Hi, we need a small spraying drone for roof-cleaning crews, so nobody has to climb up to treat moss. A pump on the ground feeds it through a hose, so it carries no tank. The first few go to three crews this spring and we'll change things after that. Plan on 40 a year. The hose is 8 mm across and 15 m of it hangs from the aircraft, 0.8 kg when full. The pump gives 5 bar at the aircraft, and we want 2.5 litres a minute of water with a mild cleaner. It must take the standard spray tips with a 15 mm flange.

The pilot has to aim the spray in flight, from level to 55 degrees down. Spraying level, it should leave at least 150 mm ahead of the blades. I want 12 minutes of hover on a charge, hose attached. Ready to fly, it has to fit a van bay 1.1 m long, 0.9 m wide and 0.55 m high, and weigh no more than 5 kg without the hose. Hoses snag, so a 50 N tug mustn't break anything, and neither should a 4 g landing. Everything will get wet with drifting mist.

We work over driveways. If it fails in the air it must come down at 7 m/s or less, even with a dead autopilot. The pilot needs a second, separate way to shut it down, and anyone beside it on the ground must be able to stop it by hand. We have a lathe, a mill and a bench here, and the usual suppliers around us: castings, mouldings, welding, sheet metal, printing, springs, rubber, composites, circuit boards and plating.

**Design reasoning**

**1. What the hose, the water and a fall ask for**

I estimate 3.7 kg without the hose, but size the lift for 4.1 kg plus 0.8 kg of hose: 48 N. The other cases are:
- a 50 N hose pull, straight down or trailing
- a 4 g landing, 160 N over four feet
- a parachute opening at ten times the weight, 480 N, of which a strap that tears lets 400 N through.

**2. Four 13-inch rotors**

- Six such rotors, even with only 20 mm between tips, would span 936 by 1,030 mm, too wide for the van. Four on a 650 mm diagonal span 790 mm and leave 130 mm between neighbouring tips.
- Each rotor hovers at 12 N and peaks at 24 N. Hover takes 4 × 0.2 N m × 670 rad/s = 536 W at the shafts, or about 30 A at 22.2 V and 80 % efficiency.
- Twelve minutes use 6 Ah, so I fit two 4 Ah packs in parallel. Ten-inch rotors would need 1.3 times the power and nearly empty them.
- The packs sit 14 mm behind the centre, against the weight of the lance.

**3. Arms clamped between two plates**

- A one-piece frame would be scrapped with its first broken arm. Here each arm is a bought carbon tube, 16 × 14 mm, held by two pairs of aluminium clamps. At 24 N the outer clamp sees 24 × 237 = 5,700 N mm, or 34 MPa in the tube. A dowel at each end sets the radius and keeps the motor upright.
- The plates are aluminium 7075-T6, 2 mm below and 1.5 mm above, 21 mm apart. Carbon laminate would be lighter, but aluminium spreads the heat of the speed controllers taped to it.

**4. The hose pulls on the middle, not on the lance**

- A hose run straight to the lance's root, 115 mm ahead of the centre, would tip the nose with 5.8 N m in a 50 N snag. Each front rotor would have to add 6 N, and each rear one give up as much.
- Instead a two-way hanger under the tray, 12 mm behind the centre, takes the pull: 0.6 N m when it comes straight down. A trailing pull also tips the aircraft by its arm below the centre of mass, which is still to be worked out. It swings 34 degrees to each side, 67 aft and 39 forward.
- The normally closed valve hangs in a nylon housing on it, so lost power stops the water. A loose 10 mm hose leads to an acetal block fixed on the tray, and a 6 mm hose from there to the lance.

**5. A lance that reaches past the blades and tilts**

- The blades end 395 mm ahead of the centre. With the pivot at 115 mm, the nozzle needs a reach of 430 mm; it gets 448.
- A fixed lance could only be aimed by tilting the aircraft, which then flies off. A servo tilts this one from 7 degrees up to 63 down, with a sealed bearing on the other side.
- About 85 g, filled, at 250 mm asks 0.21 N m. The jet's recoil is 0.05 kg/s × 32 m/s = 1.6 N along the lance; even square to it, it would add 0.7 N m. The servo is rated at 1.5.
- The lance is stainless 316, 8 × 7 mm. A size 06 tip gives 2.4 l/min at 3 bar, so 2.5 l/min needs 3.3 bar and leaves 1.7 bar for losses aboard.

**6. Electronics above, water below**

- The power board and flight controller sit under the cover, over a plate with no openings but those for screws and leads. The spray board has its own box with a gasket and drip loops.
- Phase leads run inside the arms. Both boards are to be varnished.
- Four gel dampers of 0.8 N/mm under the 28 g flight controller bounce at 54 Hz, below the rotors' 107 to 150 Hz.

**7. Stopping, and falling slowly**

- A stop button facing aft and a relay in the trigger unit lie in one loop. Either cuts the motors, the lance servo and the valve. The trigger unit has its own radio, fall sensor and reserve cell.
- Under the frame's tail the button would be only 72 mm below the blades' height, to be reached between the rear rotors, past an aerial and a balance plug. So one of the battery cage's two rails runs on aft as a boom, and holds it 100 mm behind the blades. The boom is glass fibre, as carbon would shade the trigger unit's aerial just above it. A 20 N knock at its end gives 20 × 402 = 8,000 N mm, or 139 MPa in the tube. The button's lead is laced to it.
- Four rotors cannot spare one, so a parachute is needed. With 2.5 m² and a drag coefficient of 0.8, the fall is √(2 × 48 / (1.225 × 0.8 × 2.5)) = 6.3 m/s.
- A gas cartridge must be replaced after each shot; a spring is simply cocked again. It pushes from 121 N down to 12 N over 105 mm: 7 J.
- A bronze lever holds the piston's rod. Dry, at a friction of 0.45 on both faces, it takes about 0.17 N m of the release servo's 0.3.
- The bridle goes to the four arm roots. A strap in its riser, stitched to tear at 400 N, lies in the pouch. Tied to the canister's mouth, 149 mm above its shelf, even 400 N sideways would put 60 N m on two thumb screws.

**8. Legs clear of the hose**

Two legs splay 16 degrees to skids 260 mm apart, with the hose between them. On landing, the skid tube sees 40 N × 141 mm at its nylon tee, 97 MPa in carbon.

**Making 40 a year**

- Laser-cut 7075: plates, tray, motor plates and controller deck. All are flat, so a change is only a new file.
- Milled 6061: clamps, cheeks, clevis and lance carrier, where faces must be parallel or ports tapped.
- Turned: leg sockets, spinner nuts and trunnion; piston and nozzle in acetal.
- Nylon powder printing: cover, skirts, cage frames, spray box, valve housing and canister base. Moulds would freeze these shapes before the crews have flown them.
- Rubber skid bumpers: pressed in a simple two-part mould that parts at their widest.
- Bought: carbon and glass-fibre tubes, motors, propellers, servos, valve, fittings, radios and packs.

**Assembly and service**

1. Build each arm with its motor, then clamp it to the lower plate.
2. Fix the aerials under the lower plate. Build the cage with tray, spray box, outlet block, clevis, lance drive and boom, and hang it from the same plate, with the boom below the aerials.
3. Close with the upper plate; its 6 mm holes keep the screws below within reach.
4. Fit the canister bracket and board stack, plug the leads, then fit the split grommets.
5. Add legs, valve housing, lance and cover.
6. Cock and pack the parachute, and fix it with its two thumb screws.
7. Fit packs, and propellers last.

The packs slide out to the rear. Once the bridle's pouch is peeled off the cover, a coil of slack in the satellite receiver's lead lets the cover be laid aside.

**Check against the brief**

The breakaway coupling, the stop button's collar and the sealed electrics asked for below are not in the model yet, and hold up its release.

- Size: met, 1,058 × 790 × 497 mm in a bay of 1,100 × 900 × 550, with blades on and the stop button's boom; the button's collar will make it 1,061 mm long.
- Mass: 3.7 kg estimated against 5 kg; to be weighed. At 4.1 kg it still passes.
- Hover for 12 minutes: 6 of 8 Ah by calculation; to be tested.
- Aim: met in flight, 7 degrees up to 63 down, where level to 55 down is asked. Standing, the nozzle touches the ground at about 19 degrees down, so the lance must be level for take-off and landing. The flight controller must be set to hold it level until the pilot calls for spray, and to open the valve only once the lance has swung to its aim. Before it lands by itself on low voltage, it must shut the valve and level the lance.
- Outlet ahead of the blades: met, 168 mm against 150 when level. At 55 degrees down it draws back to between the front rotors, where their wash will disturb the fan; spraying in hover must show whether it needs a coarser tip.
- Flow of 2.5 l/min at 5 bar: to be tested.
- Cleaner: not shown. Its name and strength are still to be asked for, and checked against the anodised carrier, brass, acetal and seals.
- Hose and tips: met, an 8 mm push-in inlet with a locking clip, and a cap for 15 mm flanges. Standing, the inlet is only 35 mm above the ground, so the housing must be swung aft to lay the hose out without a kink.
- 50 N tug: missed, and to be tested on the valve housing. The rotors have only 48 N to spare, so a full snag pulls the aircraft down. A self-closing breakaway coupling must part well before that, far enough down the hose to lie on the ground clear of the standing aircraft. The pull it is set to has to be worked out: at 5 bar a seal 8 mm across pushes its halves apart with 25 N, and up to 8 N of hose hangs from it. Then it has to be tested with the pump on and off.
- 4 g landing: open. The 97 MPa holds only with all four feet down at once; 160 N on one rear foot gives 389 MPa in the skid tube. That has to be set against the maker's bending strength, and the leg tubes worked out for the same case; the nylon tees are to be drop-tested.
- Mist: to be tested. The radio receiver and buzzer sit on the lower plate's tail, outside the cover, and neither they nor the satellite receiver and the green light are specified as sealed: each first needs a sealed type or a housing.
- Descent at 7 m/s: missed near the ground, to be tested higher up. If only two bridle legs are taut, I estimate that 480 N would leave a margin of just 1.25 on yield at the arm clamps. The strap in the riser holds the pull to 400 N: 1.25 × 480 / 400 = 1.5. The frame's tail is unproven, and its load as the canopy opens must be worked out. A pull test on strap and bridle comes before the first flight, and the drops must show that the strap never tears to its end. Free fall passes 7 m/s after 2.5 m, and a canopy 1.8 m across needs several metres to fill, whatever the ejector. Drops from 15 m, as high as the hose reaches, and below must find the lowest safe height, and under that the ground beneath must be kept clear of people.
- Second shutdown: fitted, as the trigger unit's own radio, but its reach isn't proven. The stop button's lead runs close below its aerial, so its range is to be tested, and the lead or aerial moved if it falls short.
- Hand stop: to be tested. The blades end 395 mm behind the centre and the button 495 mm, so it is pressed from behind, 100 mm clear of them, and no hand has to come between the rotors. But it is also the rearmost point: a wall or chimney that the aircraft backs into would press it, and cut the motors in the air. A collar 30 mm wide inside, standing 3 mm proud of the button, must keep walls off it and still let a gloved thumb in.
- Packs: an ideal diode for each, on the power board, keeps a full pack from flooding an empty one. At 1.5 mΩ it sheds 45² × 0.0015 = 3 W at full thrust, and 0.3 W in hover. As no current can flow back into the packs, the speed controllers' braking must be switched off. The packs must still match, and be charged and flown as a pair: full thrust draws 90 A, which a fuller pack would bear alone on its 60 A fuse.

design.py (build123d, millimetres) builds the pieces and their assembly, and ends with product, the parts list, where each made piece names the folder of its shop programs. Its other words: bodies: what moves as one, the first standing still; joins: how the copies of a body hold; joints: a tree, each at 0 in the pose drawn; after: joints that move first; holds_by: the pair that keeps a setting, or hand, or load; loose: taken away before the rest moves; lifted: off the floor for this move; loops: pins that close a linkage; springs: their two ends; cables: drawn only; order: each copy with the way it comes from, and how far; show: about six seconds of the product at work; comes_out: pulls right out; along: threaded on before the wire is fixed; yearly: how many are made in a year; spec: the ratings, loads, sizes and flows of such a product; drives: what moves each axis; tools: tool points with their payload; balances: it walks, flies, swims or balances. Part 1 of 4:

FILE: design.py
"""Hose-fed roof spraying quadcopter: +y is the lance end, +x the right side, z = 0 under the skid bumpers."""
import math

from build123d import *


# ---------------------------------------------------------------- threads and screws
# Every thread in metal that has no lock nut takes thread locker, but for the spinner nuts, which tighten themselves, and the thumb screws.
PITCH = {3: 0.5, 4: 0.7, 5: 0.8, 6: 1.0}
M3_CLEAR, M5_CLEAR = 3.2, 5.5
M3_THREAD, M3_DRILL = 7, 9  # depths of a blind M3 hole
PILOT_29, PILOT_22 = 2.3, 1.8  # for ST2.9 and ST2.2 screws in nylon
PRESS_NUT_HOLE = 4.2
G14_D, G14_PITCH, G14_CORE = 13.157, 1.337, 11.8  # ISO 228 G1/4
G14_STUD, G14_THREAD, G14_DRILL = 7, 11, 13  # tapped three pitches past the stud, for the tap's lead
LEAD_IN = 0.4

# ---------------------------------------------------------------- arms
ARM_Z, MOTOR_R = 289, 325
ARM_ANGLES = (45, -45, -135, 135)  # front right, rear right, rear left, front left
TUBE_D, TUBE_WALL = 16, 1
ARM_START, ARM_LENGTH = 38, 315
BUSH_D, BUSH_BORE, BUSH_L, BUSH_LIP = 14.2, 12.6, 6, 1
CLAMP_W, CLAMP_T, CLAMP_H, CLAMP_GAP, CLAMP_BOLT, SADDLE_H = 27, 6, 10, 0.2, 10.5, 11
ROOT_CLAMP_R = (51, 85)
TIP_CLAMP_X = (-24, 24)
DOWEL_D, DOWEL_L, DOWEL_HOLE, DOWEL_R = 2, 4, 2.1, (ROOT_CLAMP_R[0], MOTOR_R + TIP_CLAMP_X[0])  # ISO 2338
MOUNT_T, MOUNT_W, MOUNT_IN, MOUNT_OUT, MOUNT_PAD_D, MOUNT_EYE_D, MOUNT_CORNER = 2, 30, -76, 28.5, 38, 10, 3
MOUNT_SLOT_X, MOUNT_SLOT_Y, MOUNT_SLOT = (-63, -42), 10.5, (17, 4)
MOUNT_WINDOW = (34, 9)

# ---------------------------------------------------------------- motors and propellers
MOTOR_D, MOTOR_PCD, MOTOR_FOOT_D, MOTOR_FOOT_H = 38, 25, 36, 5
MOTOR_NECK_D, MOTOR_NECK_H, MOTOR_SHAFT_D = 14, 23, 5
MOTOR_BEARING, MOTOR_BEARING_Z = (5, 11, 5), (0.5, 18)  # size 685
STATOR_D, STATOR_Z, STATOR_H, STATOR_TEETH, MAGNETS = 31, 9, 12, 12, 14
BELL_Z, BELL_RIM, BELL_CROWN, BELL_SPOKES, BELL_LIP = 6, 25, 29, 5, 2.5
PROP_SEAT, PROP_SEAT_D, PROP_STUD_D, PROP_STUD_H = 33, 16, 6, 15
PROP_R, PROP_PITCH, PROP_HUB_D, PROP_HUB_H = 165, 112, 18, 7  # 13 x 4.4 inches
BLADE = ((6, 11, 5), (18, 15, 3.4), (36, 24, 2.8), (60, 30, 2.5), (90, 28, 2), (120, 23, 1.6), (145, 17, 1.2), (159, 11, 1), (PROP_R, 4, 0.8))  # radius, chord, thickness
BLADE_TWIST_MAX = 24
PROP_WASHER_T = 1.5
PROP_ANGLES = (-12, 45, -12, 65)
SPINNER_D, SPINNER_H, SPINNER_BODY, SPINNER_TIP_R, SPINNER_THREAD, SPINNER_DRILL = 11, 19, 7, 2, 9, 10.5
SPINNER_EYE_D, SPINNER_EYE_Z = 3, 14  # for a tommy bar

# ---------------------------------------------------------------- centre frame and cover
LOWER_T, UPPER_T = 2, 1.5
LOWER_TOP = ARM_Z - CLAMP_H
LOWER_Z = LOWER_TOP - LOWER_T
UPPER_Z = ARM_Z + SADDLE_H
UPPER_TOP = UPPER_Z + UPPER_T
BODY_X, BODY_SHOULDER_Y, BODY_NOSE_X, BODY_Y, BODY_CORNER = 84, 59, 39, 98, 8
COVER_H, COVER_WALL, COVER_EDGE = 86, 1.5, 4
COVER_TOP = LOWER_Z + COVER_H
RECESS_X, RECESS_Y, RECESS_CORNER = 33, -73, 10
PLATE_INSET = 2
TAIL_X, LOWER_TAIL_Y, UPPER_TAIL_Y = 35, -114, -100
COVER_POST, POST_D, COVER_PAD_H = (71, 22), 6, 2
COVER_POST_H, TAIL_POST_H = COVER_TOP - COVER_WALL - COVER_PAD_H - UPPER_TOP, UPPER_Z - LOWER_TOP
VENT, VENT_PITCH, VENT_Z = (3, 26), 9, 58  # in the lee of the canister
CENTRE_HOLE_D = 42
DRIVER_HOLE_D = 6  # in the upper plate, over each screw of the lower one
AERIAL_HOLE_D, AERIAL_GROMMET_D, AERIAL_GROMMET_BORE = 6.5, 8, 4.5
LEAD_SLOT, LEAD_LIP = (21, 10), 1  # an XT60 plug passes it before the split grommet goes in
HARNESS_X, HARNESS_Y, FRONT_LEADS, REAR_LEADS, LEADS_APART = 60, -31, (0, 64), (-12, -61), 9
SKIRT_H, SKIRT_LEAN, SKIRT_WALL, SKIRT_FLANGE, SKIRT_END_X = 35, 13, 1.6, 10, 38
SKIRT_HEM = ((-100, -7), (-45, -17), (-28, -10), (0, -11), (14, -34), (40, -34), (69, -9), (100, -7))  # y, depth
SKIRT_SCREWS, SKIRT_BOSS_D, SKIRT_BOSS_H = ((43, -82.5), (76, -38), (76, 38), (43, 82.5)), 6.5, 9

# ---------------------------------------------------------------- landing gear
SKID_X, SKID_Z, LEG_Y, LEG_SPLAY = 130, 10, -5, 16
SKID_D, SKID_REAR, SKID_LENGTH = 10, -195, 340
LEG_FOOT, LEG_LENGTH = 7, 255
TEE_L, TEE_H, TEE_SLEEVE_D, TEE_COLLAR_D, TEE_WEB, TEE_GAP, TEE_EAR, TEE_EAR_H = 88, 41, 16, 22, 5, 0.3, 16.5, 9
TEE_BOLTS, TEE_BOSS_D, TEE_BOSS_H, TEE_PINCH = ((13, 36.5), (23, 10)), 7, 8, 0.05
TEE_PEG_D, TEE_PEG_H = 2.8, 2
BUMPER_D, BUMPER_L, BUMPER_END_D, BUMPER_BAND, BUMPER_Y = 20, 18, 14, 8, (-185, 126)
BUMPER_BORE = SKID_D - 0.3
CLEAR_TIP_D, CLEAR_TIP_L, CLEAR_TIP_BORE = 12, 64, SKID_D + 0.2
SOCKET_D, SOCKET_HEAD_D, SOCKET_BORE_D, SOCKET_DEPTH, SOCKET_SQUARE = 22, 26, 16.1, 32, 12
SOCKET_BOLT_Z, SOCKET_AF, SOCKET_FLAT = 14, 20, 10
SOCKET_DRILL, DRILL_POINT = 14, 140
LEG_REACH = (LOWER_Z - SKID_Z) / math.cos(math.radians(LEG_SPLAY))
SOCKET_MOUTH = LEG_FOOT + LEG_LENGTH - SOCKET_DEPTH
LEG_BOLT_Z = LEG_LENGTH - SOCKET_DEPTH + SOCKET_BOLT_Z
SOCKET_H = LEG_REACH - SOCKET_MOUTH
SOCKET_X = SKID_X - LEG_REACH * math.sin(math.radians(LEG_SPLAY))

# ---------------------------------------------------------------- battery cage
RAIL_X, RAIL_DROP, RAIL_LENGTH = 30, 15, 178
RAIL_Z = LOWER_Z - RAIL_DROP
HANGER_W, HANGER_T, HANGER_EYE_D, HANGER_BORE, HANGER_BOLT = 22, 6, 19, 14, 8
GROMMET_BORE, GROMMET_LIP_D, GROMMET_LIP = SKID_D - 0.4, 15.5, 1.5
TRAY_Z, TRAY_T, TRAY_X, TRAY_Y = 200, 2, 54, 90
TRAY_TOP = TRAY_Z + TRAY_T
TONGUE_X, TONGUE_Y = (-37, 25), 149
HARNESS_EAR = (18, 29)
FRAME_Y, FRAME_T, FRAME_POST, FRAME_WINDOW_H, FRAME_SHOULDER, FRAME_BAR = 82, 10, 8, 51, 44, 7
FRAME_EYE_D, FRAME_EAR_W, FRAME_EAR_H, FRAME_PINCH, FRAME_SLIT = 17, 12, 12.5, 9, 1.2
FRAME_BOLT_X = TRAY_X - FRAME_POST / 2
HANGER_Y = FRAME_Y - FRAME_T / 2 - GROMMET_LIP - HANGER_T / 2  # each frame bears on two grommets, so the cage cannot slide
BATTERY, BATTERY_X, BATTERY_Y = (43, 140, 45), 22, -14
PAD = (24, 120, 4)
STRAP_W, STRAP_T, STRAP_Y = 20, 1.5, (-49, 24)
XT60, XT60_PINS, XT60_Y, XT60_Z = (8.2, 16, 16), 7.2, -99, 208  # Amass XT60
SLEEVE_SLOT = 4.5
XT30, XT30_PINS = (5.2, 10.2, 20), 5  # Amass XT30U, mated
BALANCE_PLUG, BALANCE_AT = (19, 6, 11), ((-14, -113, 264), (9, -118, 171))  # JST XH, 7 pins

# ---------------------------------------------------------------- electronics
STACK_SQUARE, BOARD_POST_H, DECK_SPACER_H, BOARD_T, BOARD_CORNER = 45, 14, 16, 1.6, 3
POWER_BOARD, POWER_BOARD_Z = 80, UPPER_TOP + BOARD_POST_H
POWER_TOP = POWER_BOARD_Z + BOARD_T
DECK_W, DECK_Z = 54, POWER_TOP + DECK_SPACER_H
DAMPER_D, DAMPER_H, DAMPER_SQUARE = 8, 8, 28
CONTROLLER, CONTROLLER_Z, SIGNAL_H = (40, 40, 14), DECK_Z + UPPER_T + DAMPER_H, 8
ESC, ESC_R = (20, 32, 8), 33
ESC_PLUG_R, INLET_PLUG, XT30_HOLE, XT60_HOLE = 35, (34, -28), 2.7, 4.5
XA_PITCH, XA_BODY, PH_PLUG = 2.5, (6.4, 10), (5.9, 4.5, 8)  # JST XA and PH, mated
GH_PLUG, GH_DEPTH, GH_BARB, GH_PLAY, GH_APART = (8, 4, 6), 3, (4, 0.5, 1), 0.1, 12  # JST GH
# No two sockets of a board have the same pins, so that a lead fits only its own.
POWER_PLUGS = {"controller": (-16, 35), "spray": (15, 35), "trigger": (15, -35), "stop": (-17, -35)}
PLUG_PINS = {"controller": 6, "trigger": 5, "stop": 4, "spray": 2, "supply": 2, "servo": 3, "signal": 4}
TRIGGER, TRIGGER_Y, TRIGGER_PLUG_Z, TRIGGER_PLUGS_APART, TRIGGER_NOTCH = (36, 26, 11), -88, 3.5, 9, (12, 10)
RECEIVER, RECEIVER_AT = (24, 12, 14), (-23, -108)
BUZZER, BUZZER_AT = (22, 14, 18), (24, -106)
GPS_D, GPS_H, GPS_AT = 50, 17, (-45, -52)
GPS_HOLE_D, GPS_LEAD, GPS_COIL, GPS_COIL_R, GPS_LEAD_D = 12, (-44, -56), (-54, -42), 14, 3
BOOM_LENGTH, STOP_SIDE, STOP_D, STOP_BODY = 574, 22, 12, 18  # the right rail runs on aft, and holds the button 100 mm behind the blades
STOP_LUG_W, STOP_LUG_T = 19, 4
BOOM_END = RAIL_LENGTH / 2 - BOOM_LENGTH
STOP_AT = (RAIL_X - STOP_SIDE, BOOM_END - STOP_LUG_T, RAIL_Z)
WHIP_APEX, WHIP_Z, WHIP_SPREAD, WHIP_D, WHIP_L, WHIP_START = (-24, -97.5), 273, 51, 2.5, 88, 7
HOLDER, HOLDER_BOLT, HOLDER_WELL_D = (26, 16, 10), (8, 3.5), 8.5
SPRAY_BOX, SPRAY_BOX_Y, SPRAY_WALL, SPRAY_LID_T = (84, 40, 30), 63, 1.6, 2
SPRAY_PILLAR, SPRAY_BOARD, SPRAY_BOARD_BOLT, SPRAY_BOARD_HOLE, SPRAY_BOARD_Z = (37.5, 15.5), (64, 32), (28, 12), 2.4, 8
SPRAY_PLUGS = {"supply": (15, -11), "signal": (-15, -11), "valve": (-26, 1), "servo": (15, 11)}
SPRAY_NOTCH, SPRAY_NOTCH_Y, SPRAY_FOOT_Z, DRAIN_D = (1.8, 5), 8, (5, 16), 3
LID_GASKET_T, LID_GAP, LID_BOSS_D = 2, 1.4, 5.2  # foam, squeezed by 30 %

# ---------------------------------------------------------------- parachute
CAN_Y, CAN_Z, CAN_D, CAN_WALL, CAN_LENGTH = -106, 327, 58, 1, 144
BASE_T, BASE_SPIGOT_H, BASE_PLAY, BASE_BOSS_D, BASE_FUNNEL_D = 5, 12, 0.6, 18, 11
CAN_SCREW_ANGLES, CAN_SCREW_Z = (90, 180, 0), 3.5
CAN_VENT_D, CAN_VENT_Z, CAN_VENT_ANGLES = 12, 22, (45, 75, 105, 135)  # they let air in behind the piston
CAP_H, CAP_SHOULDER, CAP_DOME, CAP_SPIGOT_H, CAP_WALL = 18, 11, 3, 8, 1.6
CAP_PLAY, CAP_RING_BORE, CAP_RING_WALL, CAP_RING_T, CAP_RING_Z, CAP_GROOVE_W = 0.9, 52.4, 2.7, 4, -3.2, 4.4
BRIDLE_D, BRIDLE_Z, BRIDLE_EYE_D, BRIDLE_EYE_Z, BRIDLE_R = 2.5, 7, 5, 5.5, CAN_D / 2 + 2.5
HITCH_R, POUCH, POUCH_Y = 104, (44, 44, 12), -4  # the pouch lies over the centre of mass
BAND_Z, BAND_H, BAND_WALL, LIGHT, LIGHT_Z = 51, 68, 0.9, (14, 5, 32), 37
BAND_PLAY, BAND_SEAM = 0.1, 2
LIGHT_R = (CAN_D + BAND_PLAY) / 2 + BAND_WALL + 0.2
THUMB_AT, THUMB_D, THUMB_H, THUMB_GRIP_Z = (21, -8), 20, 12, 5
THUMB_THREAD, THUMB_SHANK, THUMB_INSERT_L, THUMB_BOSS_D = 5, 15, 10, 10
M4_RELIEF_D, M5_RELIEF_D, RELIEF_W = 3, 3.8, 1.5  # thread undercuts
SHELF_T, SHELF_X, SHELF_Y, SHELF_SLOT_X, SHELF_SLOT_Y = 7, 31, (-128, -77), 14, -85
BRACKET_RIB, BRACKET_BOLT_X, BRACKET_BOLT_Y, BRACKET_SINK_D, BRACKET_SINK = 9, 24, (-82, -90), 6, 3.2
CRANK_Y, CRANK_R, CRANK_START, CRANK_SWING, HORN_GAP, MINI_HORN_D = -39, 6, 15, 150, 0.3, 18
CRANK_PIN = (-CRANK_R * math.cos(math.radians(CRANK_START)), -CRANK_R * math.sin(math.radians(CRANK_START)))
LATCH_PIVOT, LATCH_W, LATCH_T, LATCH_NOTCH, LATCH_GAP, LATCH_BOW = 15, 9, 2, 4.3, 4, ((0, 14), (9, 5), (9, -5), (0, -17))
LATCH_PIN_D, LATCH_PIN_L, LATCH_PIN_THREAD, LATCH_PIN_HEAD, LATCH_BORE = 4, 2.5, 4, (7, 3), 4.2
LATCH_ARM = (CRANK_PIN[0], CRANK_Y + CRANK_PIN[1] - LATCH_PIVOT)  # from the pivot to the crank pin
LATCH_REST = math.degrees(math.atan(LATCH_ARM[0] / LATCH_ARM[1]))
SAFETY_D, SAFETY_HOLE, SAFETY_LAND, SAFETY_BALL, SAFETY_DROP, SAFETY_KNOB = 4, 4.2, 8, 0.4, 2.3, (8, 8)
SAFETY_AT, SAFETY_PARK = (2.8, -23.5), (-20, -28.5)
MINI_SERVO, MINI_SHAFT, MINI_TAB, MINI_HOLES, MINI_CASE_Z, MINI_TAB_Z, MINI_HORN_T = (23, 12, 27), 5.5, (33, 2), 28.5, 6, 11, 3.5
PISTON_D, PISTON_Z, PISTON_T, PISTON_RIM_H, PISTON_WALL, PISTON_BOSS_H, PISTON_STEP = 55.2, 45, 3, 10, 1.6, 18, (40, 2)
STROKE, OVERTRAVEL = 105, 0.8  # the piston leaves the mouth; pushed home, it stops where the latch shuts freely
ROD_D, ROD_NECK_D, ROD_NECK_W, ROD_STUD, PISTON_THREAD, PISTON_DRILL = 6, 3.8, 3.5, 10, 12.5, 14.5
ROD_LAND, ROD_NOSE, ROD_NOSE_D = 3, 4, 2.5
ROD_TOP, ROD_NECK_Z, ROD_FOOT = PISTON_Z - PISTON_BOSS_H, -LATCH_T, -LATCH_T - ROD_LAND - ROD_NOSE
SPRING_D, SPRING_WIRE, SPRING_COILS, SPRING_FREE, SPRING_Z, SPRING_PLAY = 47, 2.8, 6, 151, 11, 0.6  # 121 N cocked and 12 N out: 7 J
CORD_D, CORD_HOLE, CORD_R, CORD_START, CORD_SWEEP = 1.5, 2, 16, 125, 540
CANOPY_D, CANOPY_H, CANOPY_FOOT_D, CANOPY_TOP_D, CANOPY_TOP_H = 54.5, 92.5, 51.5, 48.5, 22.5  # 255 cm3

# ---------------------------------------------------------------- valve housing on its hanger
SWING_AT, SWING_ROLL = (0, -12, 186), 6
CLEVIS_W, CLEVIS_GAP, CLEVIS_CHEEK, CLEVIS_BASE, CLEVIS_NOSE, CLEVIS_CHAMFER, CLEVIS_BOLT_X = 18, 14, 6, 3, 7, 4, 5
SWING_PIN_D, SWING_PIN_THREAD, SWING_PIN_HEAD, SWING_BORE = 6, 9.5, (10, 4.5), 6.3  # ISO 7379
LINK_W, LINK_PITCH, FORK_W, FORK_PIN_L, FORK_ROOT = 13.4, 14, 12, 25, 10
HOUSING_X, HOUSING_Y, HOUSING_Z, HOUSING_WALL, FLOOR_T = 31, (-34, 56), -120, 1.6, 2
HOUSING_STEP, HOUSING_REAR_TOP, HOUSING_FRONT_TOP = (-11, 18), -94, -80
GABLE_TOP, GABLE_W, GABLE_FOOT = -24, 10, (-7, 34)  # its rear wall leaves room for a ring spanner on the elbow
FLOOR_BOLTS = ((-26, -29), (26, -29), (26, 51), (-6, 51))
VALVE_Y, VALVE_BODY, VALVE_COIL, VALVE_BOSS_D, VALVE_BOLT_X = -21, (40, 22), (22, 26, 22), 18, 16.5
VALVE_LEAD_Y, VALVE_LEAD_D = 23, 8  # the valve's plug passes it
FITTING_AF, FITTING_HEX_H, BORE_D = 17, 6, 5
COLLET_D, COLLET_Z, CLIP_D, CLIP_T, CLIP_MOUTH = 11, 25, 17, 1.8, 10
ELBOW_RISE, ELBOW_REACH = 16, 24
OUTLET_HEADING, BLOCK_HEADING = 221, 212
BLOCK_AT, BLOCK_X, BLOCK_W, BLOCK_H, BLOCK_PORT_Z, BLOCK_BOLT = (80, 20), (-22, 12), 22, 34, 25, (-16, 5.5)
COUPLING_L = 27
SUPPLY_D, THICK_D, THIN_D = 8, 10, 6

# ---------------------------------------------------------------- lance
PIVOT, LANCE_PITCH = (-10, 115, 157), -3
CARRIER_W, CARRIER_H, CARRIER_Y, CARRIER_EDGE = 20, 22, (-20, 31), 1
HORN_PCD, PILOT_D, PILOT_H, PILOT_DEPTH = 14, 6, 2, 2.5
SERVO, SERVO_SHAFT, SERVO_X, SERVO_TAB, SERVO_HOLES = (40, 40, 20), 10, 20, (10, 2.5, 55), (48, 10)  # standard servo
HORN_D, HORN_T = 20, 4
CHEEK_T, CHEEK_RIM, CHEEK_NECK, CHEEK_BOLTS = 6, 5, (3, 31), (8, 26)
CHEEK_EYE_D, SERVO_CHEEK_EYE, BEARING_CHEEK_EYE = 14, (17, 25), (14, 23)  # lightening holes
BEARING, BEARING_EYE_D, BEARING_SHOULDER_D = (6, 13, 5), 22, 11.5  # size 686
SEAT_D, JOURNAL_D = BEARING[1] - 0.01, BEARING[0] + 0.005  # M7 and k5
TRUNNION_D, TRUNNION_T, TRUNNION_NECK_D, TRUNNION_NECK = 21, 2, 8, 5
GLAND_NUT_D, GLAND_NUT_L, GLAND_DEPTH = 22, 16, 14
LANCE_D, LANCE_WALL, LANCE_LENGTH = 8, 0.5, 363
NOZZLE_D, HOLDER_L, HOLDER_BODY, NOZZLE_THREAD, NOZZLE_PITCH, NOZZLE_BORE = 22, 24, 12, 18, 1.5, 10
NOZZLE_RELIEF_D, NOZZLE_RELIEF = 15.8, 3
NOZZLE_CAP_L, NOZZLE_CAP_LIP, NOZZLE_CAP_EYE = 18, 3.3, 12.8
NOZZLE_CAP_THREAD = 12.4  # the holder enters 8.3, and the rest is the tap's lead
TIP_FLANGE_D, TIP_FLANGE_T, TIP_NOSE_D, TIP_L = 15, 2.5, 12.4, 10  # ISO 8169 tip
GASKET_T, GASKET_SEAT = 1.5, 1.2
STRAINER_D, STRAINER_L, STRAINER_RIM_T = 9, 12, 1.5  # a cup strainer with the tip's flange
CAP_DEPTH = NOZZLE_CAP_L - NOZZLE_CAP_LIP
LANCE_START = CARRIER_Y[1] + FITTING_HEX_H + GLAND_NUT_L - GLAND_DEPTH
HOLDER_Y = LANCE_START + LANCE_LENGTH - GLAND_DEPTH + GLAND_NUT_L + FITTING_HEX_H
STRAINER_Y = HOLDER_Y + HOLDER_L + GASKET_SEAT + STRAINER_RIM_T
TIP_Y = STRAINER_Y + GASKET_SEAT
SERVO_CHEEK_X = SERVO_X + SERVO_TAB[0] - CHEEK_T
BEARING_X = -CARRIER_W / 2 - TRUNNION_T - TRUNNION_NECK

UP = (Align.CENTER, Align.CENTER, Align.MIN)
DOWN = (Align.CENTER, Align.CENTER, Align.MAX)
SIDES = (1, -1)


def corners(x, y):
    return [(x, y), (-x, y), (-x, -y), (x, -y)]


def both_sides(points):
    return [(side * x, y) for side in SIDES for x, y in points]


def opposite(point):
    """A point, and its twin half a turn round z."""
    return [(side * point[0], side * point[1]) for side in SIDES]


def polar(r, angle):
    return r * math.cos(math.radians(angle)), r * math.sin(math.radians(angle))


def core(d):
    return d - PITCH[d]


def facing(point, way, across=None):
    """A place whose z axis points along way."""
    return Location(Plane(point, x_dir=across, z_dir=way))


def half_section(points):
    """The half section of a round piece, from its (r, z) corners."""
    with BuildSketch(Plane.XZ) as section:
        Polygon(*points, align=None)
    return section.sketch


def body_outline(inset=0):
    """The octagon that cover, skirts and plates share."""
    quarter = [(BODY_X, BODY_SHOULDER_Y), (BODY_NOSE_X, BODY_Y)]
    half = quarter + [(-x, y) for x, y in quarter[::-1]]
    with BuildSketch() as outline:
        Polygon(*half, *[(-x, -y) for x, y in half], align=None)
        if inset:
            offset(amount=-inset, kind=Kind.INTERSECTION)
        fillet(outline.vertices(), max(BODY_CORNER - inset, 3))
    return outline.sketch


ROOT_BOLTS = [tuple(Vector(r, side * CLAMP_BOLT).rotate(Axis.Z, angle))[:2] for angle in ARM_ANGLES for r in ROOT_CLAMP_R for side in SIDES]
SOCKET_BOLTS = both_sides([(SOCKET_X + x, LEG_Y + y) for x, y in corners(SOCKET_SQUARE / 2, SOCKET_SQUARE / 2)])
HANGER_BOLTS = [(x + side * HANGER_BOLT, y) for x, y in corners(RAIL_X, HANGER_Y) for side in SIDES]
HOLDER_BOLTS = [(WHIP_APEX[0] + side * HOLDER_BOLT[0], WHIP_APEX[1] + HOLDER_BOLT[1]) for side in SIDES]
BRACKET_BOLTS = both_sides([(BRACKET_BOLT_X, y) for y in BRACKET_BOLT_Y])
STACK_BOLTS = corners(STACK_SQUARE / 2, STACK_SQUARE / 2)
MOTOR_BOLTS = [polar(MOTOR_PCD / 2, angle) for angle in ARM_ANGLES]
MOUNT_BOLTS = [(x, side * CLAMP_BOLT) for x in TIP_CLAMP_X for side in SIDES]
CLEVIS_BOLTS = corners(CLEVIS_BOLT_X, (CLEVIS_GAP + CLEVIS_CHEEK) / 2)
BLOCK_BOLTS = [(BLOCK_BOLT[0], side * BLOCK_BOLT[1]) for side in SIDES]
SERVO_BOLTS = [(SERVO[1] / 2 - SERVO_SHAFT + y, z) for y, z in corners(SERVO_HOLES[0] / 2, SERVO_HOLES[1] / 2)]
MINI_BOLTS = [(MINI_SHAFT - MINI_SERVO[0] / 2 + side * MINI_HOLES / 2, 0) for side in SIDES]
TRAY_BOLTS = (corners(FRAME_BOLT_X, FRAME_Y)
              + [(BLOCK_AT[0] + x, BLOCK_AT[1] + y) for x, y in BLOCK_BOLTS]
              + both_sides([(SPRAY_PILLAR[0], SPRAY_BOX_Y + z) for z in SPRAY_FOOT_Z]))
HUNG_BOLTS = ([(SWING_AT[0] + x, SWING_AT[1] + y) for x, y in CLEVIS_BOLTS]
              + [(PIVOT[0] + x, PIVOT[1] + y) for x in (SERVO_CHEEK_X + CHEEK_T / 2, BEARING_X - CHEEK_T / 2) for y in CHEEK_BOLTS])

HARNESS_SLOTS = [Pos(x, y) * Rot(0, 0, 90) for x, y in opposite((HARNESS_X, HARNESS_Y))]
PLATE_SLOTS = [*HARNESS_SLOTS, Pos(FRONT_LEADS), Pos(REAR_LEADS)]


# ================================================================ tubes
def tube(d, wall, length):
    with BuildPart() as piece:
        with BuildSketch():
            Circle(d / 2)
            Circle(d / 2 - wall, mode=Mode.SUBTRACT)
        extrude(amount=length)
    return piece.part


def make_arm_tube():
    """A dowel at the root and one at the tip set the motor's radius and keep it upright."""
    with BuildPart() as piece:
        add(tube(TUBE_D, TUBE_WALL, ARM_LENGTH))
        with Locations(*[facing((0, TUBE_D / 2, r - ARM_START), (0, 1, 0)) for r in DOWEL_R]):
            Hole(DOWEL_HOLE / 2, 2 * TUBE_WALL)
    return piece.part


def make_leg_tube():
    with BuildPart() as piece:
        add(tube(TUBE_D, TUBE_WALL, LEG_LENGTH))
        with Locations(Plane.XZ.shift_origin((0, 0, LEG_BOLT_Z))):
            Hole(M3_CLEAR / 2)
    return piece.part


def make_skid_tube():
    with BuildPart() as piece:
        add(tube(SKID_D, TUBE_WALL, SKID_LENGTH))
        with Locations(Plane.YZ.shift_origin((0, 0, -SKID_REAR))):
            Hole(M3_CLEAR / 2)
    return piece.part


def make_rail():
    return tube(SKID_D, TUBE_WALL, RAIL_LENGTH)


def make_boom():
    return tube(SKID_D, TUBE_WALL, BOOM_LENGTH)


def make_clear_tip():
    return tube(CLEAR_TIP_D, (CLEAR_TIP_D - CLEAR_TIP_BORE) / 2, CLEAR_TIP_L)


def make_lance():
    return tube(LANCE_D, LANCE_WALL, LANCE_LENGTH)


def make_canister():
    with BuildPart() as piece:
        add(tube(CAN_D, CAN_WALL, CAN_LENGTH))
        with Locations(*[facing((*polar(CAN_D / 2, a), CAN_SCREW_Z), (*polar(1, a), 0)) for a in CAN_SCREW_ANGLES]):
            Hole(M3_CLEAR / 2, 3 * CAN_WALL)
        with Locations(*[facing((*polar(CAN_D / 2, a), CAN_VENT_Z), (*polar(1, a), 0)) for a in CAN_VENT_ANGLES]):
            Hole(CAN_VENT_D / 2, 3 * CAN_WALL)
    return piece.part


# ================================================================ arms
def clamp_block(height, hole_d):
    """Two of these, with a gap between them, squeeze a 16 mm tube that lies along z."""
    with BuildPart() as piece:
        with BuildSketch():
            with Locations((0, CLAMP_GAP)):
                Rectangle(CLAMP_W, height - CLAMP_GAP, align=(Align.CENTER, Align.MIN))
            Circle(TUBE_D / 2, mode=Mode.SUBTRACT)
        extrude(amount=CLAMP_T / 2, both=True)
        with Locations(Plane.XZ), Locations(*[(side * CLAMP_BOLT, 0) for side in SIDES]):
            Hole(hole_d / 2)
    return piece.part


def make_clamp_half():
    return clamp_block(CLAMP_H, M3_CLEAR)


def make_clamp_saddle():
    """Tapped M3 right through: the clamp screws come from below, the plate's from above. Its crown is reamed for a dowel."""
    with BuildPart() as piece:
        add(clamp_block(SADDLE_H, 3))
        with Locations(facing((0, SADDLE_H, 0), (0, 1, 0))):
            Hole(DOWEL_D / 2, DOWEL_L)
    return piece.part


def make_arm_bush():
    """Its lip lies on the tube's end at z = 0, and keeps the motor's leads off the edge."""
    r, bore = BUSH_D / 2, BUSH_BORE / 2
    with BuildPart() as piece:
        revolve(half_section([(bore, -BUSH_L), (r - LEAD_IN, -BUSH_L), (r, 1 - BUSH_L), (r, 0), (TUBE_D / 2, 0), (TUBE_D / 2, BUSH_LIP), (bore, BUSH_LIP)]), Axis.Z)
    return piece.part


def make_motor_plate():
    with BuildPart() as piece:
        with BuildSketch() as outline:
            with Locations(((MOUNT_IN + MOUNT_OUT) / 2, 0)):
                RectangleRounded(MOUNT_OUT - MOUNT_IN, MOUNT_W, MOUNT_CORNER)
            Circle(MOUNT_PAD_D / 2)
            with Locations(*[(x, side * MOUNT_SLOT_Y) for x in MOUNT_SLOT_X for side in SIDES]):
                SlotOverall(*MOUNT_SLOT, mode=Mode.SUBTRACT)
            with Locations((sum(MOUNT_SLOT_X) / 2, 0)):
                SlotOverall(*MOUNT_WINDOW, mode=Mode.SUBTRACT)
        extrude(amount=MOUNT_T)
        Hole(MOUNT_EYE_D / 2)
        with Locations(*MOTOR_BOLTS, *MOUNT_BOLTS):
            Hole(M3_CLEAR / 2)
    return piece.part


def make_spinner():
    r, tip = SPINNER_D / 2, SPINNER_TIP_R
    with BuildPart() as piece:
        with BuildSketch(Plane.XZ) as section:
            Polygon((0, 0), (r, 0), (r, SPINNER_BODY), (tip + LEAD_IN, SPINNER_H), (0, SPINNER_H), align=None)
            fillet(section.vertices().group_by(Axis.Y)[-1].sort_by(Axis.X)[-1], tip)
        revolve(axis=Axis.Z)
        Hole(PROP_STUD_D / 2, SPINNER_THREAD)
        Hole(core(PROP_STUD_D) / 2, SPINNER_DRILL)
        with Locations(Plane.XZ.shift_origin((0, 0, SPINNER_EYE_Z))):
            Hole(SPINNER_EYE_D / 2)
    return piece.part


def make_motor_base():
    with BuildPart() as piece:
        Cylinder(MOTOR_FOOT_D / 2, MOTOR_FOOT_H, align=UP)
        chamfer(piece.edges().filter_by(GeomType.CIRCLE).sort_by(Axis.Z)[0], 1.5)
        Cylinder(MOTOR_NECK_D / 2, MOTOR_NECK_H, align=UP)
        Hole(MOTOR_BEARING[1] / 2 - 1)
        with Locations((0, 0, MOTOR_BEARING_Z[0]), (0, 0, MOTOR_NECK_H)):
            Hole(MOTOR_BEARING[1] / 2, MOTOR_BEARING[2])
        with Locations(*MOTOR_BOLTS):
            Hole(1.5)
    return piece.part


def make_motor_stator():
    """Twelve laminated teeth, each with its coil."""
    with BuildPart() as piece:
        with BuildSketch(Plane.XY.offset(STATOR_Z)):
            Circle(STATOR_D / 2)
            Circle(STATOR_D / 2 - 1.2, mode=Mode.SUBTRACT)
            with PolarLocations(STATOR_D / 2, STATOR_TEETH, 180 / STATOR_TEETH):
                Rectangle(4, 1.6, mode=Mode.SUBTRACT)
            Circle(MOTOR_NECK_D / 2 + 2.3)
            Circle(MOTOR_NECK_D / 2, mode=Mode.SUBTRACT)
        extrude(amount=STATOR_H)
        with Locations((0, 0, STATOR_Z + STATOR_H / 2)), PolarLocations(STATOR_D / 2 - 3.8, STATOR_TEETH):
            Box(5.6, 4.2, STATOR_H + 4)
    return piece.part


def make_motor_bell():
    """Steel ring, magnets, spoked crown, shaft with its circlip, and the M6 propeller stud."""
    r, seat, stud, shaft = MOTOR_D / 2, PROP_SEAT_D / 2, PROP_STUD_D / 2, MOTOR_SHAFT_D / 2
    with BuildPart() as piece:
        revolve(half_section([(0, -1.5), (shaft, -1.5), (shaft, -0.3), (shaft + 1.5, -0.3), (shaft + 1.5, 0.4), (shaft, 0.4), (shaft, MOTOR_NECK_H + 0.1),
                              (seat - 4.5, MOTOR_NECK_H + 0.1), (seat - 4.5, BELL_RIM), (seat, BELL_RIM + 1.5), (r - 1, BELL_RIM - 1), (r - 1, BELL_Z), (r - 0.4, BELL_Z),
                              (r - 0.4, BELL_Z + BELL_LIP - 0.4), (r, BELL_Z + BELL_LIP), (r, BELL_RIM - 0.5), (r - 1, BELL_RIM + 1), (seat, BELL_CROWN), (seat, PROP_SEAT), (stud, PROP_SEAT),
                              (stud, PROP_SEAT + PROP_STUD_H), (0, PROP_SEAT + PROP_STUD_H)]), Axis.Z)
        with BuildSketch(Plane.XY.offset(BELL_RIM - 1.5)):
            Circle(r - 2.5)
            Circle(seat + 1, mode=Mode.SUBTRACT)
            with PolarLocations(r / 2, BELL_SPOKES):
                Rectangle(r, 4, mode=Mode.SUBTRACT)
        extrude(amount=BELL_CROWN - BELL_RIM + 2, mode=Mode.SUBTRACT)
        with Locations((0, 0, STATOR_Z)), PolarLocations(r - 1.9, MAGNETS):
            Box(2.4, 5.6, STATOR_H, align=UP)
    return piece.part


def make_propeller_washer():
    with BuildPart() as piece:
        Cylinder(PROP_SEAT_D / 2, PROP_WASHER_T, align=UP)
        chamfer(piece.edges().sort_by(Axis.Z)[-1], LEAD_IN)
        Hole(PROP_STUD_D / 2 + 0.1)
    return piece.part


def blade_section(radius, chord, thickness, hand):
    twist = min(math.degrees(math.atan(PROP_PITCH / (2 * math.pi * radius))), BLADE_TWIST_MAX * min(radius / BLADE[2][0], 1))
    nose, tail, camber = hand * 0.45 * chord, -hand * 0.55 * chord, 0.03 * chord
    with BuildSketch(Plane((radius, 0, PROP_HUB_H / 2), x_dir=(0, 1, 0), z_dir=(1, 0, 0)).rotated((hand * twist, 0, 0))) as section:
        with BuildLine():
            Spline((tail, 0.2), (hand * 0.1 * chord, camber + thickness / 2), (nose, 0.2))
            Line((nose, 0.2), (nose, -0.2))
            Spline((nose, -0.2), (hand * 0.1 * chord, camber - thickness / 2), (tail, -0.2))
            Line((tail, -0.2), (tail, 0.2))
        make_face()
    return section.sketch


def make_propeller(hand):
    """hand 1 lifts when it turns anticlockwise from above, -1 clockwise."""
    with BuildPart() as piece:
        blade = loft([blade_section(*row, hand) for row in BLADE])
        add(blade.rotate(Axis.Z, 180))
        Cylinder(PROP_HUB_D / 2, PROP_HUB_H, align=UP)
        Hole(PROP_STUD_D / 2 + 0.05)
    return piece.part


# ================================================================ centre frame
def plate_outline(tail_y):
    with BuildSketch() as outline:
        add(body_outline(PLATE_INSET))
        with Locations((0, tail_y / 2)):
            RectangleRounded(2 * TAIL_X, -tail_y, 3)
        with Locations(*PLATE_SLOTS):
            SlotOverall(*LEAD_SLOT, mode=Mode.SUBTRACT)
    return outline.sketch


def make_lower_plate():
    """It has no windows, and so shuts the cover against mist from below."""
    with BuildPart() as piece:
        extrude(plate_outline(LOWER_TAIL_Y), LOWER_T)
        with Locations(WHIP_APEX):
            Hole(AERIAL_HOLE_D / 2)
        with Locations(*HOLDER_BOLTS):
            Hole(PRESS_NUT_HOLE / 2)
        with Locations(*ROOT_BOLTS, *SOCKET_BOLTS, *HANGER_BOLTS, *BRACKET_BOLTS, *both_sides(SKIRT_SCREWS)):
            Hole(M3_CLEAR / 2)
    return piece.part


def make_upper_plate():
    with BuildPart() as piece:
        extrude(plate_outline(UPPER_TAIL_Y), UPPER_T)
        Hole(CENTRE_HOLE_D / 2)
        with Locations(*ROOT_BOLTS, *STACK_BOLTS, *BRACKET_BOLTS, *corners(*COVER_POST)):
            Hole(M3_CLEAR / 2)
        with Locations(*SOCKET_BOLTS, *HANGER_BOLTS, *both_sides(SKIRT_SCREWS)):
            Hole(DRIVER_HOLE_D / 2)
    return piece.part


def cover_plan(inset):
    with BuildSketch() as plan:
        add(body_outline(inset))
        with Locations((0, RECESS_Y + inset)):
            RectangleRounded(2 * (RECESS_X + inset), BODY_Y, RECESS_CORNER + inset, align=(Align.CENTER, Align.MAX), mode=Mode.SUBTRACT)
    return plan.sketch


def make_cover():
    roof = COVER_H - COVER_WALL
    with BuildPart() as piece:
        extrude(body_outline(), COVER_H)
        fillet(piece.edges().group_by(Axis.Z)[-1], COVER_EDGE)
        extrude(cover_plan(0), COVER_H, mode=Mode.INTERSECT)
        with BuildPart(mode=Mode.SUBTRACT) as room:
            extrude(body_outline(COVER_WALL), roof)
            fillet(room.edges().group_by(Axis.Z)[-1], COVER_EDGE - COVER_WALL)
            extrude(cover_plan(COVER_WALL), roof, mode=Mode.INTERSECT)
        with Locations((0, RECESS_Y + 2 * COVER_WALL)):
            Box(2 * TAIL_X + 1, BODY_Y, UPPER_TOP - LOWER_Z + 0.3, align=(Align.CENTER, Align.MAX, Align.MIN), mode=Mode.SUBTRACT)
        for angle in ARM_ANGLES[:2]:
            with BuildSketch(Plane.YZ.rotated((0, 0, angle))):
                SlotCenterToCenter(2 * (ARM_Z - LOWER_Z), TUBE_D + 1, rotation=90)
            extrude(amount=2 * BODY_Y, both=True, mode=Mode.SUBTRACT)
        with BuildSketch(Plane.XZ.offset(-RECESS_Y)):
            with Locations((0, VENT_Z)), GridLocations(VENT_PITCH, 0, 5, 1):
                SlotOverall(VENT[1], VENT[0], rotation=90)
        extrude(amount=-2 * COVER_WALL, mode=Mode.SUBTRACT)
        with Locations(*[(x, y, roof) for x, y in corners(*COVER_POST)]):
            Cylinder(POST_D, COVER_PAD_H, align=DOWN)
            Hole(M3_CLEAR / 2 + 0.1, 2 * COVER_PAD_H)
        with Locations((*GPS_LEAD, roof)):
            Hole(GPS_HOLE_D / 2, 2 * COVER_WALL)
        with Locations((TRIGGER_NOTCH[0], RECESS_Y)):
            Box(TRIGGER_NOTCH[1], 4 * COVER_WALL, UPPER_TOP + TRIGGER[2] - LOWER_Z, align=UP, mode=Mode.SUBTRACT)
    return piece.part


def make_right_skirt():
    """It hangs from z = 0, the lower plate's underside."""
    with BuildPart() as piece:
        loft([body_outline(), Pos(0, 0, -SKIRT_H) * body_outline(SKIRT_LEAN)])
        with BuildSketch(Plane.YZ.offset(SKIRT_END_X)):
            Polygon((SKIRT_HEM[0][0], 0), *SKIRT_HEM, (SKIRT_HEM[-1][0], 0), align=None)
        extrude(amount=BODY_X, mode=Mode.INTERSECT)
        loft([Pos(0, 0, -SKIRT_WALL) * body_outline(SKIRT_WALL + 0.7), Pos(0, 0, -SKIRT_H) * body_outline(SKIRT_LEAN + SKIRT_WALL)], mode=Mode.SUBTRACT)
        extrude(body_outline(SKIRT_FLANGE), -2 * SKIRT_WALL, mode=Mode.SUBTRACT)
        with Locations(*SKIRT_SCREWS):
            Cylinder(SKIRT_BOSS_D / 2, SKIRT_BOSS_H, align=DOWN)
            Hole(PILOT_29 / 2, SKIRT_BOSS_H)
    return piece.part


def make_left_skirt():
    with BuildPart() as piece:
        mirror(make_right_skirt(), Plane.YZ)
    return piece.part


def tapped_post(height):
    with BuildPart() as piece:
        Cylinder(POST_D / 2, height, align=UP)
        chamfer(piece.edges().filter_by(GeomType.CIRCLE), LEAD_IN)
        with Locations((0, 0, 0), (0, 0, height)):
            Hole(1.5, M3_THREAD)
            Hole(core(3) / 2, M3_DRILL)
    return piece.part


def make_cover_post():
    return tapped_post(COVER_POST_H)


def make_tail_post():
    """Four of them tie the plates' tails into a box under the canister."""
    return tapped_post(TAIL_POST_H)


def make_board_post():
    with BuildPart() as piece:
        Cylinder(POST_D / 2, BOARD_POST_H, align=UP)
        chamfer(piece.edges().filter_by(GeomType.CIRCLE), LEAD_IN)
        Hole(1.5)
    return piece.part


def make_deck_spacer():
    with BuildPart() as piece:
        Cylinder(POST_D / 2, DECK_SPACER_H, align=UP)
        chamfer(piece.edges().filter_by(GeomType.CIRCLE), LEAD_IN)
        Hole(M3_CLEAR / 2)
    return piece.part


def make_controller_deck():
    with BuildPart() as piece:
        with BuildSketch():
            RectangleRounded(DECK_W, DECK_W, (DECK_W - STACK_SQUARE) / 2)
        extrude(amount=UPPER_T)
        Hole(DAMPER_SQUARE / 2 - 1)
        with Locations(*STACK_BOLTS):
            Hole(M3_CLEAR / 2)
    return piece.part


# ================================================================ landing gear
def make_leg_socket():
    """Its mouth is at z = 0; the slanted top lies on the lower plate."""
    r, head, bore = SOCKET_D / 2, SOCKET_HEAD_D / 2, SOCKET_BORE_D / 2
    top, point = Plane.XY.offset(SOCKET_H).rotated((0, LEG_SPLAY, 0)), SOCKET_DRILL / 2 / math.tan(math.radians(DRILL_POINT / 2))
    with BuildPart() as piece:
        revolve(half_section([(bore + LEAD_IN, 0), (r - LEAD_IN, 0), (r, LEAD_IN), (r, SOCKET_DEPTH - 2), (head, SOCKET_DEPTH), (head, SOCKET_H + 5), (0, SOCKET_H + 5),
                              (0, SOCKET_DEPTH + point), (SOCKET_DRILL / 2, SOCKET_DEPTH), (bore, SOCKET_DEPTH), (bore, LEAD_IN)]), Axis.Z)
        split(bisect_by=top, keep=Keep.BOTTOM)
        with Locations(top), GridLocations(SOCKET_SQUARE, SOCKET_SQUARE, 2, 2):
            Hole(1.5, M3_THREAD)
            Hole(core(3) / 2, M3_DRILL)
        with Locations(*[(0, side * SOCKET_AF, SOCKET_BOLT_Z) for side in SIDES]):
            Box(SOCKET_D, SOCKET_AF, SOCKET_FLAT, mode=Mode.SUBTRACT)
        with Locations(Plane.XZ.shift_origin((0, 0, SOCKET_BOLT_Z))):
            Hole(M3_CLEAR / 2)
    return piece.part


def make_tee_half():
    """The skid lies along y and the leg along z; two halves squeeze both, each screwed into the other's bosses. A peg locates the skid."""
    web = [(TEE_L / 2, 0), (TEE_L / 2, TEE_SLEEVE_D / 2 - 2), (TEE_EAR - 2, TEE_H - TEE_EAR_H - 1), (TEE_EAR, TEE_H - TEE_EAR_H), (TEE_EAR, TEE_H)]
    with BuildPart() as piece:
        with BuildSketch(Plane.YZ):
            Polygon(*web, *[(-y, z) for y, z in web[::-1]], align=None)
        extrude(amount=TEE_WEB)
        Cylinder(TEE_SLEEVE_D / 2, TEE_L, rotation=(90, 0, 0))
        with Locations(Plane.YZ), Locations(*[(-y, z) for y, z in TEE_BOLTS]):
            Cylinder(TEE_BOSS_D / 2, TEE_BOSS_H, align=UP)
        with BuildPart():
            Cone(TEE_SLEEVE_D / 2 - 0.5, TEE_COLLAR_D / 2, LEG_FOOT, align=UP)
            with Locations((0, 0, LEG_FOOT)):
                Cylinder(TEE_COLLAR_D / 2, TEE_H - LEG_FOOT, align=UP)
        split(bisect_by=Plane.YZ.offset(TEE_GAP))
        Cylinder((SKID_D - TEE_PINCH) / 2, TEE_L, rotation=(90, 0, 0), mode=Mode.SUBTRACT)
        with Locations((0, 0, LEG_FOOT)):
            Cylinder((TUBE_D - TEE_PINCH) / 2, TEE_H, align=UP, mode=Mode.SUBTRACT)
        with Locations(Plane.YZ.offset(SKID_D / 2)):
            Cylinder(TEE_PEG_D / 2, TEE_PEG_H, align=DOWN)
        with Locations(Plane.YZ.offset(TEE_WEB)):
            with Locations(*TEE_BOLTS):
                Hole(M3_CLEAR / 2)
                Cylinder(TEE_BOSS_D / 2, TEE_COLLAR_D, align=UP, mode=Mode.SUBTRACT)
            with Locations(*[(-y, z) for y, z in TEE_BOLTS]):
                Hole(PILOT_29 / 2)
    return piece.part


def make_skid_bumper():
    bore, end, r = BUMPER_BORE / 2, BUMPER_END_D / 2, BUMPER_D / 2
    with BuildPart() as piece:
        with BuildSketch(Plane.XZ) as section:
            Polygon((bore, -BUMPER_L / 2), (end, -BUMPER_L / 2), (r, -BUMPER_BAND / 2), (r, BUMPER_BAND / 2), (end, BUMPER_L / 2), (bore, BUMPER_L / 2), align=None)
            fillet(section.vertices().group_by(Axis.X)[-1], 6)
        revolve(axis=Axis.Z)
    return piece.part


# ================================================================ battery cage
def make_rail_hanger():
    """The rail lies along z; the face at y = RAIL_DROP is screwed to the lower plate."""
    with BuildPart() as piece:
        with BuildSketch():
            Circle(HANGER_EYE_D / 2)
            Polygon((HANGER_EYE_D / 2, 0), (HANGER_W / 2, 5), (HANGER_W / 2, RAIL_DROP), (-HANGER_W / 2, RAIL_DROP), (-HANGER_W / 2, 5), (-HANGER_EYE_D / 2, 0), align=None)
        extrude(amount=HANGER_T / 2, both=True)
        Hole(HANGER_BORE / 2)
        with Locations(*[facing((side * HANGER_BOLT, RAIL_DROP, 0), (0, 1, 0)) for side in SIDES]):
            Hole(1.5, M3_THREAD)
            Hole(core(3) / 2, M3_DRILL)
    return piece.part


def make_grommet(bore, hole_d, wall, lip_d, lip):
    half = wall / 2
    side = [(hole_d / 2, half), (lip_d / 2, half), (lip_d / 2, half + lip), (bore / 2, half + lip)]
    with BuildPart() as piece:
        revolve(half_section(side + [(r, -z) for r, z in side[::-1]]), Axis.Z)
    return piece.part

def make_slot_grommet(wall):
    """It is split, and goes round its leads afterwards; the split is left out"""
    length, width = LEAD_SLOT
    lip = 2 * LEAD_LIP
    with BuildPart() as piece:
        with BuildSketch(Plane.XY.offset(wall / 2), Plane.XY.offset(-wall / 2 - LEAD_LIP)):
            SlotOverall(length + lip, width + lip)
        extrude(amount=LEAD_LIP)
        with BuildSketch():
            SlotOverall(length, width)
        extrude(amount=wall / 2, both=True)
        with BuildSketch():
            SlotOverall(length - lip, width - lip)
        extrude(amount=wall + lip, both=True, mode=Mode.SUBTRACT)
    return piece.part


def make_front_frame():
    """It stands on the tray at z = 0, and is pinched on both rails."""
    rail = RAIL_Z - TRAY_TOP
    side = [(TRAY_X, 0), (TRAY_X, FRAME_SHOULDER), (RAIL_X + 8, rail - 2), (RAIL_X - 8, FRAME_WINDOW_H + FRAME_BAR)]
    with BuildPart() as piece:
        with BuildSketch(Plane.XZ):
            Polygon(*side, *[(-x, z) for x, z in side[::-1]], align=None)
            with Locations(*both_sides([(RAIL_X, rail)])):
                Circle(FRAME_EYE_D / 2)
                Rectangle(FRAME_EAR_W, FRAME_EAR_H, align=(Align.CENTER, Align.MIN))
                Circle(SKID_D / 2, mode=Mode.SUBTRACT)
                Rectangle(FRAME_SLIT, FRAME_EAR_H, align=(Align.CENTER, Align.MIN), mode=Mode.SUBTRACT)
            RectangleRounded(2 * (TRAY_X - FRAME_POST), 2 * FRAME_WINDOW_H, 7, mode=Mode.SUBTRACT)
        extrude(amount=FRAME_T / 2, both=True)
        with Locations(Plane.YZ.shift_origin((0, 0, rail + FRAME_PINCH))):
            Hole(M3_CLEAR / 2 + 0.1)
        with Locations(*both_sides([(FRAME_BOLT_X, 0)])):
            Hole(2, 8)
    return piece.part


def make_rear_frame():
    """The front frame with a sleeve for each battery socket, whose lead drops in by a slot."""
    y, z = XT60_Y + FRAME_Y, XT60_Z - TRAY_TOP
    with BuildPart() as piece:
        add(make_front_frame())
        for side in SIDES:
            with BuildSketch(Plane.XY.offset(z - 2)):
                with Locations((side * HARNESS_X, y)):
                    RectangleRounded(XT60[0] + 4.2, XT60[1] + 4.2, 2)
                with Locations((side * (TRAY_X + 1), -FRAME_T / 2)):
                    Rectangle(7, 8)
            extrude(amount=10)
            with Locations((side * HARNESS_X, y, z)):
                Box(XT60[0] + 0.3, XT60[1] + 0.3, XT60[2], align=UP, mode=Mode.SUBTRACT)
                Box(XT60[0] - 2.5, XT60[1] - 3, XT60[2], mode=Mode.SUBTRACT)
                with Locations((side * XT60[0] / 2, 0)):
                    Box(XT60[0], SLEEVE_SLOT, 2 * XT60[2], mode=Mode.SUBTRACT)
    return piece.part


def make_button_holder():
    """The boom ends at y = 0, against the lug that holds the stop button beside it. The lug joins one jaw only, so that the other can close."""
    with BuildPart() as piece:
        with BuildSketch(Plane.XZ):
            Circle(FRAME_EYE_D / 2)
            Rectangle(FRAME_EAR_W, FRAME_EAR_H, align=(Align.CENTER, Align.MIN))
            Circle(SKID_D / 2, mode=Mode.SUBTRACT)
            Rectangle(FRAME_SLIT, FRAME_EAR_H, align=(Align.CENTER, Align.MIN), mode=Mode.SUBTRACT)
        extrude(amount=-FRAME_T)
        with BuildSketch(Plane.XZ):
            with Locations((-STOP_SIDE, 0)):
                Circle(STOP_LUG_W / 2)
                Rectangle(STOP_SIDE - 1, FRAME_EYE_D, align=(Align.MIN, Align.CENTER))
                Circle(STOP_D / 2 + 0.2, mode=Mode.SUBTRACT)
        extrude(amount=STOP_LUG_T)
        with Locations(Plane.YZ.shift_origin((0, FRAME_T / 2, FRAME_PINCH))):
            Hole(M3_CLEAR / 2 + 0.1)
    return piece.part


def make_tray():
    strap_x = BATTERY_X + BATTERY[0] / 2 + STRAP_T / 2
    with BuildPart() as piece:
        with BuildSketch() as outline:
            Rectangle(2 * TRAY_X, 2 * TRAY_Y)
            with Locations((sum(TONGUE_X) / 2, TONGUE_Y / 2)):
                Rectangle(TONGUE_X[1] - TONGUE_X[0], TONGUE_Y)
            with Locations((TRAY_X, BLOCK_AT[1])):
                Rectangle(2 * (BLOCK_AT[0] + BLOCK_BOLT[0] + 5 - TRAY_X), BLOCK_W)
            with Locations(*opposite((HARNESS_X, HARNESS_Y))):
                Rectangle(*HARNESS_EAR)
            fillet(outline.vertices(), 3)
            with Locations(*HARNESS_SLOTS):
                SlotOverall(*LEAD_SLOT, mode=Mode.SUBTRACT)
            with Locations(*both_sides([(strap_x, y) for y in STRAP_Y])):
                RectangleRounded(3, STRAP_W + 3, 1, mode=Mode.SUBTRACT)
            with Locations((0, -58), (0, 26)):
                SlotOverall(42, 16, rotation=90, mode=Mode.SUBTRACT)
            with Locations((0, SPRAY_BOX_Y + 6)):
                SlotOverall(54, 30, mode=Mode.SUBTRACT)
            with Locations((sum(TONGUE_X) / 2, PIVOT[1] + 6)):
                RectangleRounded(26, 40, 8, mode=Mode.SUBTRACT)
        extrude(amount=TRAY_T)
        with Locations(*TRAY_BOLTS, *HUNG_BOLTS):
            Hole(M3_CLEAR / 2)
    return piece.part


def make_battery_pad():
    with BuildPart() as piece:
        with BuildSketch():
            RectangleRounded(*PAD[:2], 4)
        extrude(amount=PAD[2])
    return piece.part


def make_strap():
    """A loop round both packs and under the tray, whose underside is z = 0."""
    w, h = 2 * BATTERY_X + BATTERY[0], TRAY_T + PAD[2] + BATTERY[2]
    with BuildPart() as piece:
        with BuildSketch(Plane.XZ), Locations((0, h / 2)):
            RectangleRounded(w + 2 * STRAP_T, h + 2 * STRAP_T, 1 + STRAP_T)
            RectangleRounded(w, h, 1, mode=Mode.SUBTRACT)
        extrude(amount=STRAP_W / 2, both=True)
    return piece.part


# ================================================================ boards and their box
def make_power_board():
    with BuildPart() as piece:
        with BuildSketch():
            RectangleRounded(POWER_BOARD, POWER_BOARD, BOARD_CORNER)
        extrude(amount=BOARD_T)
        with Locations(*STACK_BOLTS):
            Hole(M3_CLEAR / 2)
        with Locations(*opposite(INLET_PLUG)), GridLocations(0, XT60_PINS, 1, 2):
            Hole(XT60_HOLE / 2)
        with PolarLocations(ESC_PLUG_R, 4), GridLocations(0, XT30_PINS, 1, 2):
            Hole(XT30_HOLE / 2)
    return piece.part


def make_spray_board():
    with BuildPart() as piece:
        with BuildSketch():
            RectangleRounded(*SPRAY_BOARD, BOARD_CORNER)
        extrude(amount=BOARD_T)
        with Locations(*corners(*SPRAY_BOARD_BOLT)):
            Hole(SPRAY_BOARD_HOLE / 2)
    return piece.part


def make_spray_box():
    """It lies on its +y wall, and opens to the front. The leads are laid into notches in its rim."""
    w, d, h = SPRAY_BOX
    with BuildPart() as piece:
        with BuildSketch():
            RectangleRounded(w, d, 4)
        extrude(amount=h)
        offset(amount=-SPRAY_WALL, openings=piece.faces().sort_by(Axis.Z)[-1])
        with Locations(*corners(*SPRAY_PILLAR)):
            Cylinder(3.5, h, align=UP)
        with Locations(*[(x, y, h) for x, y in corners(*SPRAY_PILLAR)]):
            Hole(PILOT_29 / 2, 9)
        with Locations(*[facing((x, d / 2, z), (0, 1, 0)) for x, z in both_sides([(SPRAY_PILLAR[0], z) for z in SPRAY_FOOT_Z])]):
            Hole(PILOT_29 / 2, 9)
        with Locations(*corners(*SPRAY_BOARD_BOLT)):
            Cylinder(2.6, SPRAY_BOARD_Z, align=UP)
        with Locations(*[(x, y, SPRAY_BOARD_Z) for x, y in corners(*SPRAY_BOARD_BOLT)]):
            Hole(PILOT_22 / 2, SPRAY_BOARD_Z - SPRAY_WALL)
        with Locations(*[(x, y, h) for x, y in corners(w / 2, SPRAY_NOTCH_Y)]):
            Box(4 * SPRAY_WALL, *SPRAY_NOTCH, align=DOWN, mode=Mode.SUBTRACT)
        with Locations(facing((0, d / 2, SPRAY_FOOT_Z[0]), (0, 1, 0))):
            Hole(DRAIN_D / 2, 2 * SPRAY_WALL)
    return piece.part


def make_spray_lid():
    """Its bosses seat on the box's pillars, and set the gasket's squeeze."""
    with BuildPart() as piece:
        with BuildSketch():
            RectangleRounded(*SPRAY_BOX[:2], 4)
        extrude(amount=SPRAY_LID_T)
        chamfer(piece.edges().group_by(Axis.Z)[-1], LEAD_IN)
        with Locations(*corners(*SPRAY_PILLAR)):
            Cylinder(LID_BOSS_D / 2, LID_GAP, align=DOWN)
            Hole(M3_CLEAR / 2)
    return piece.part
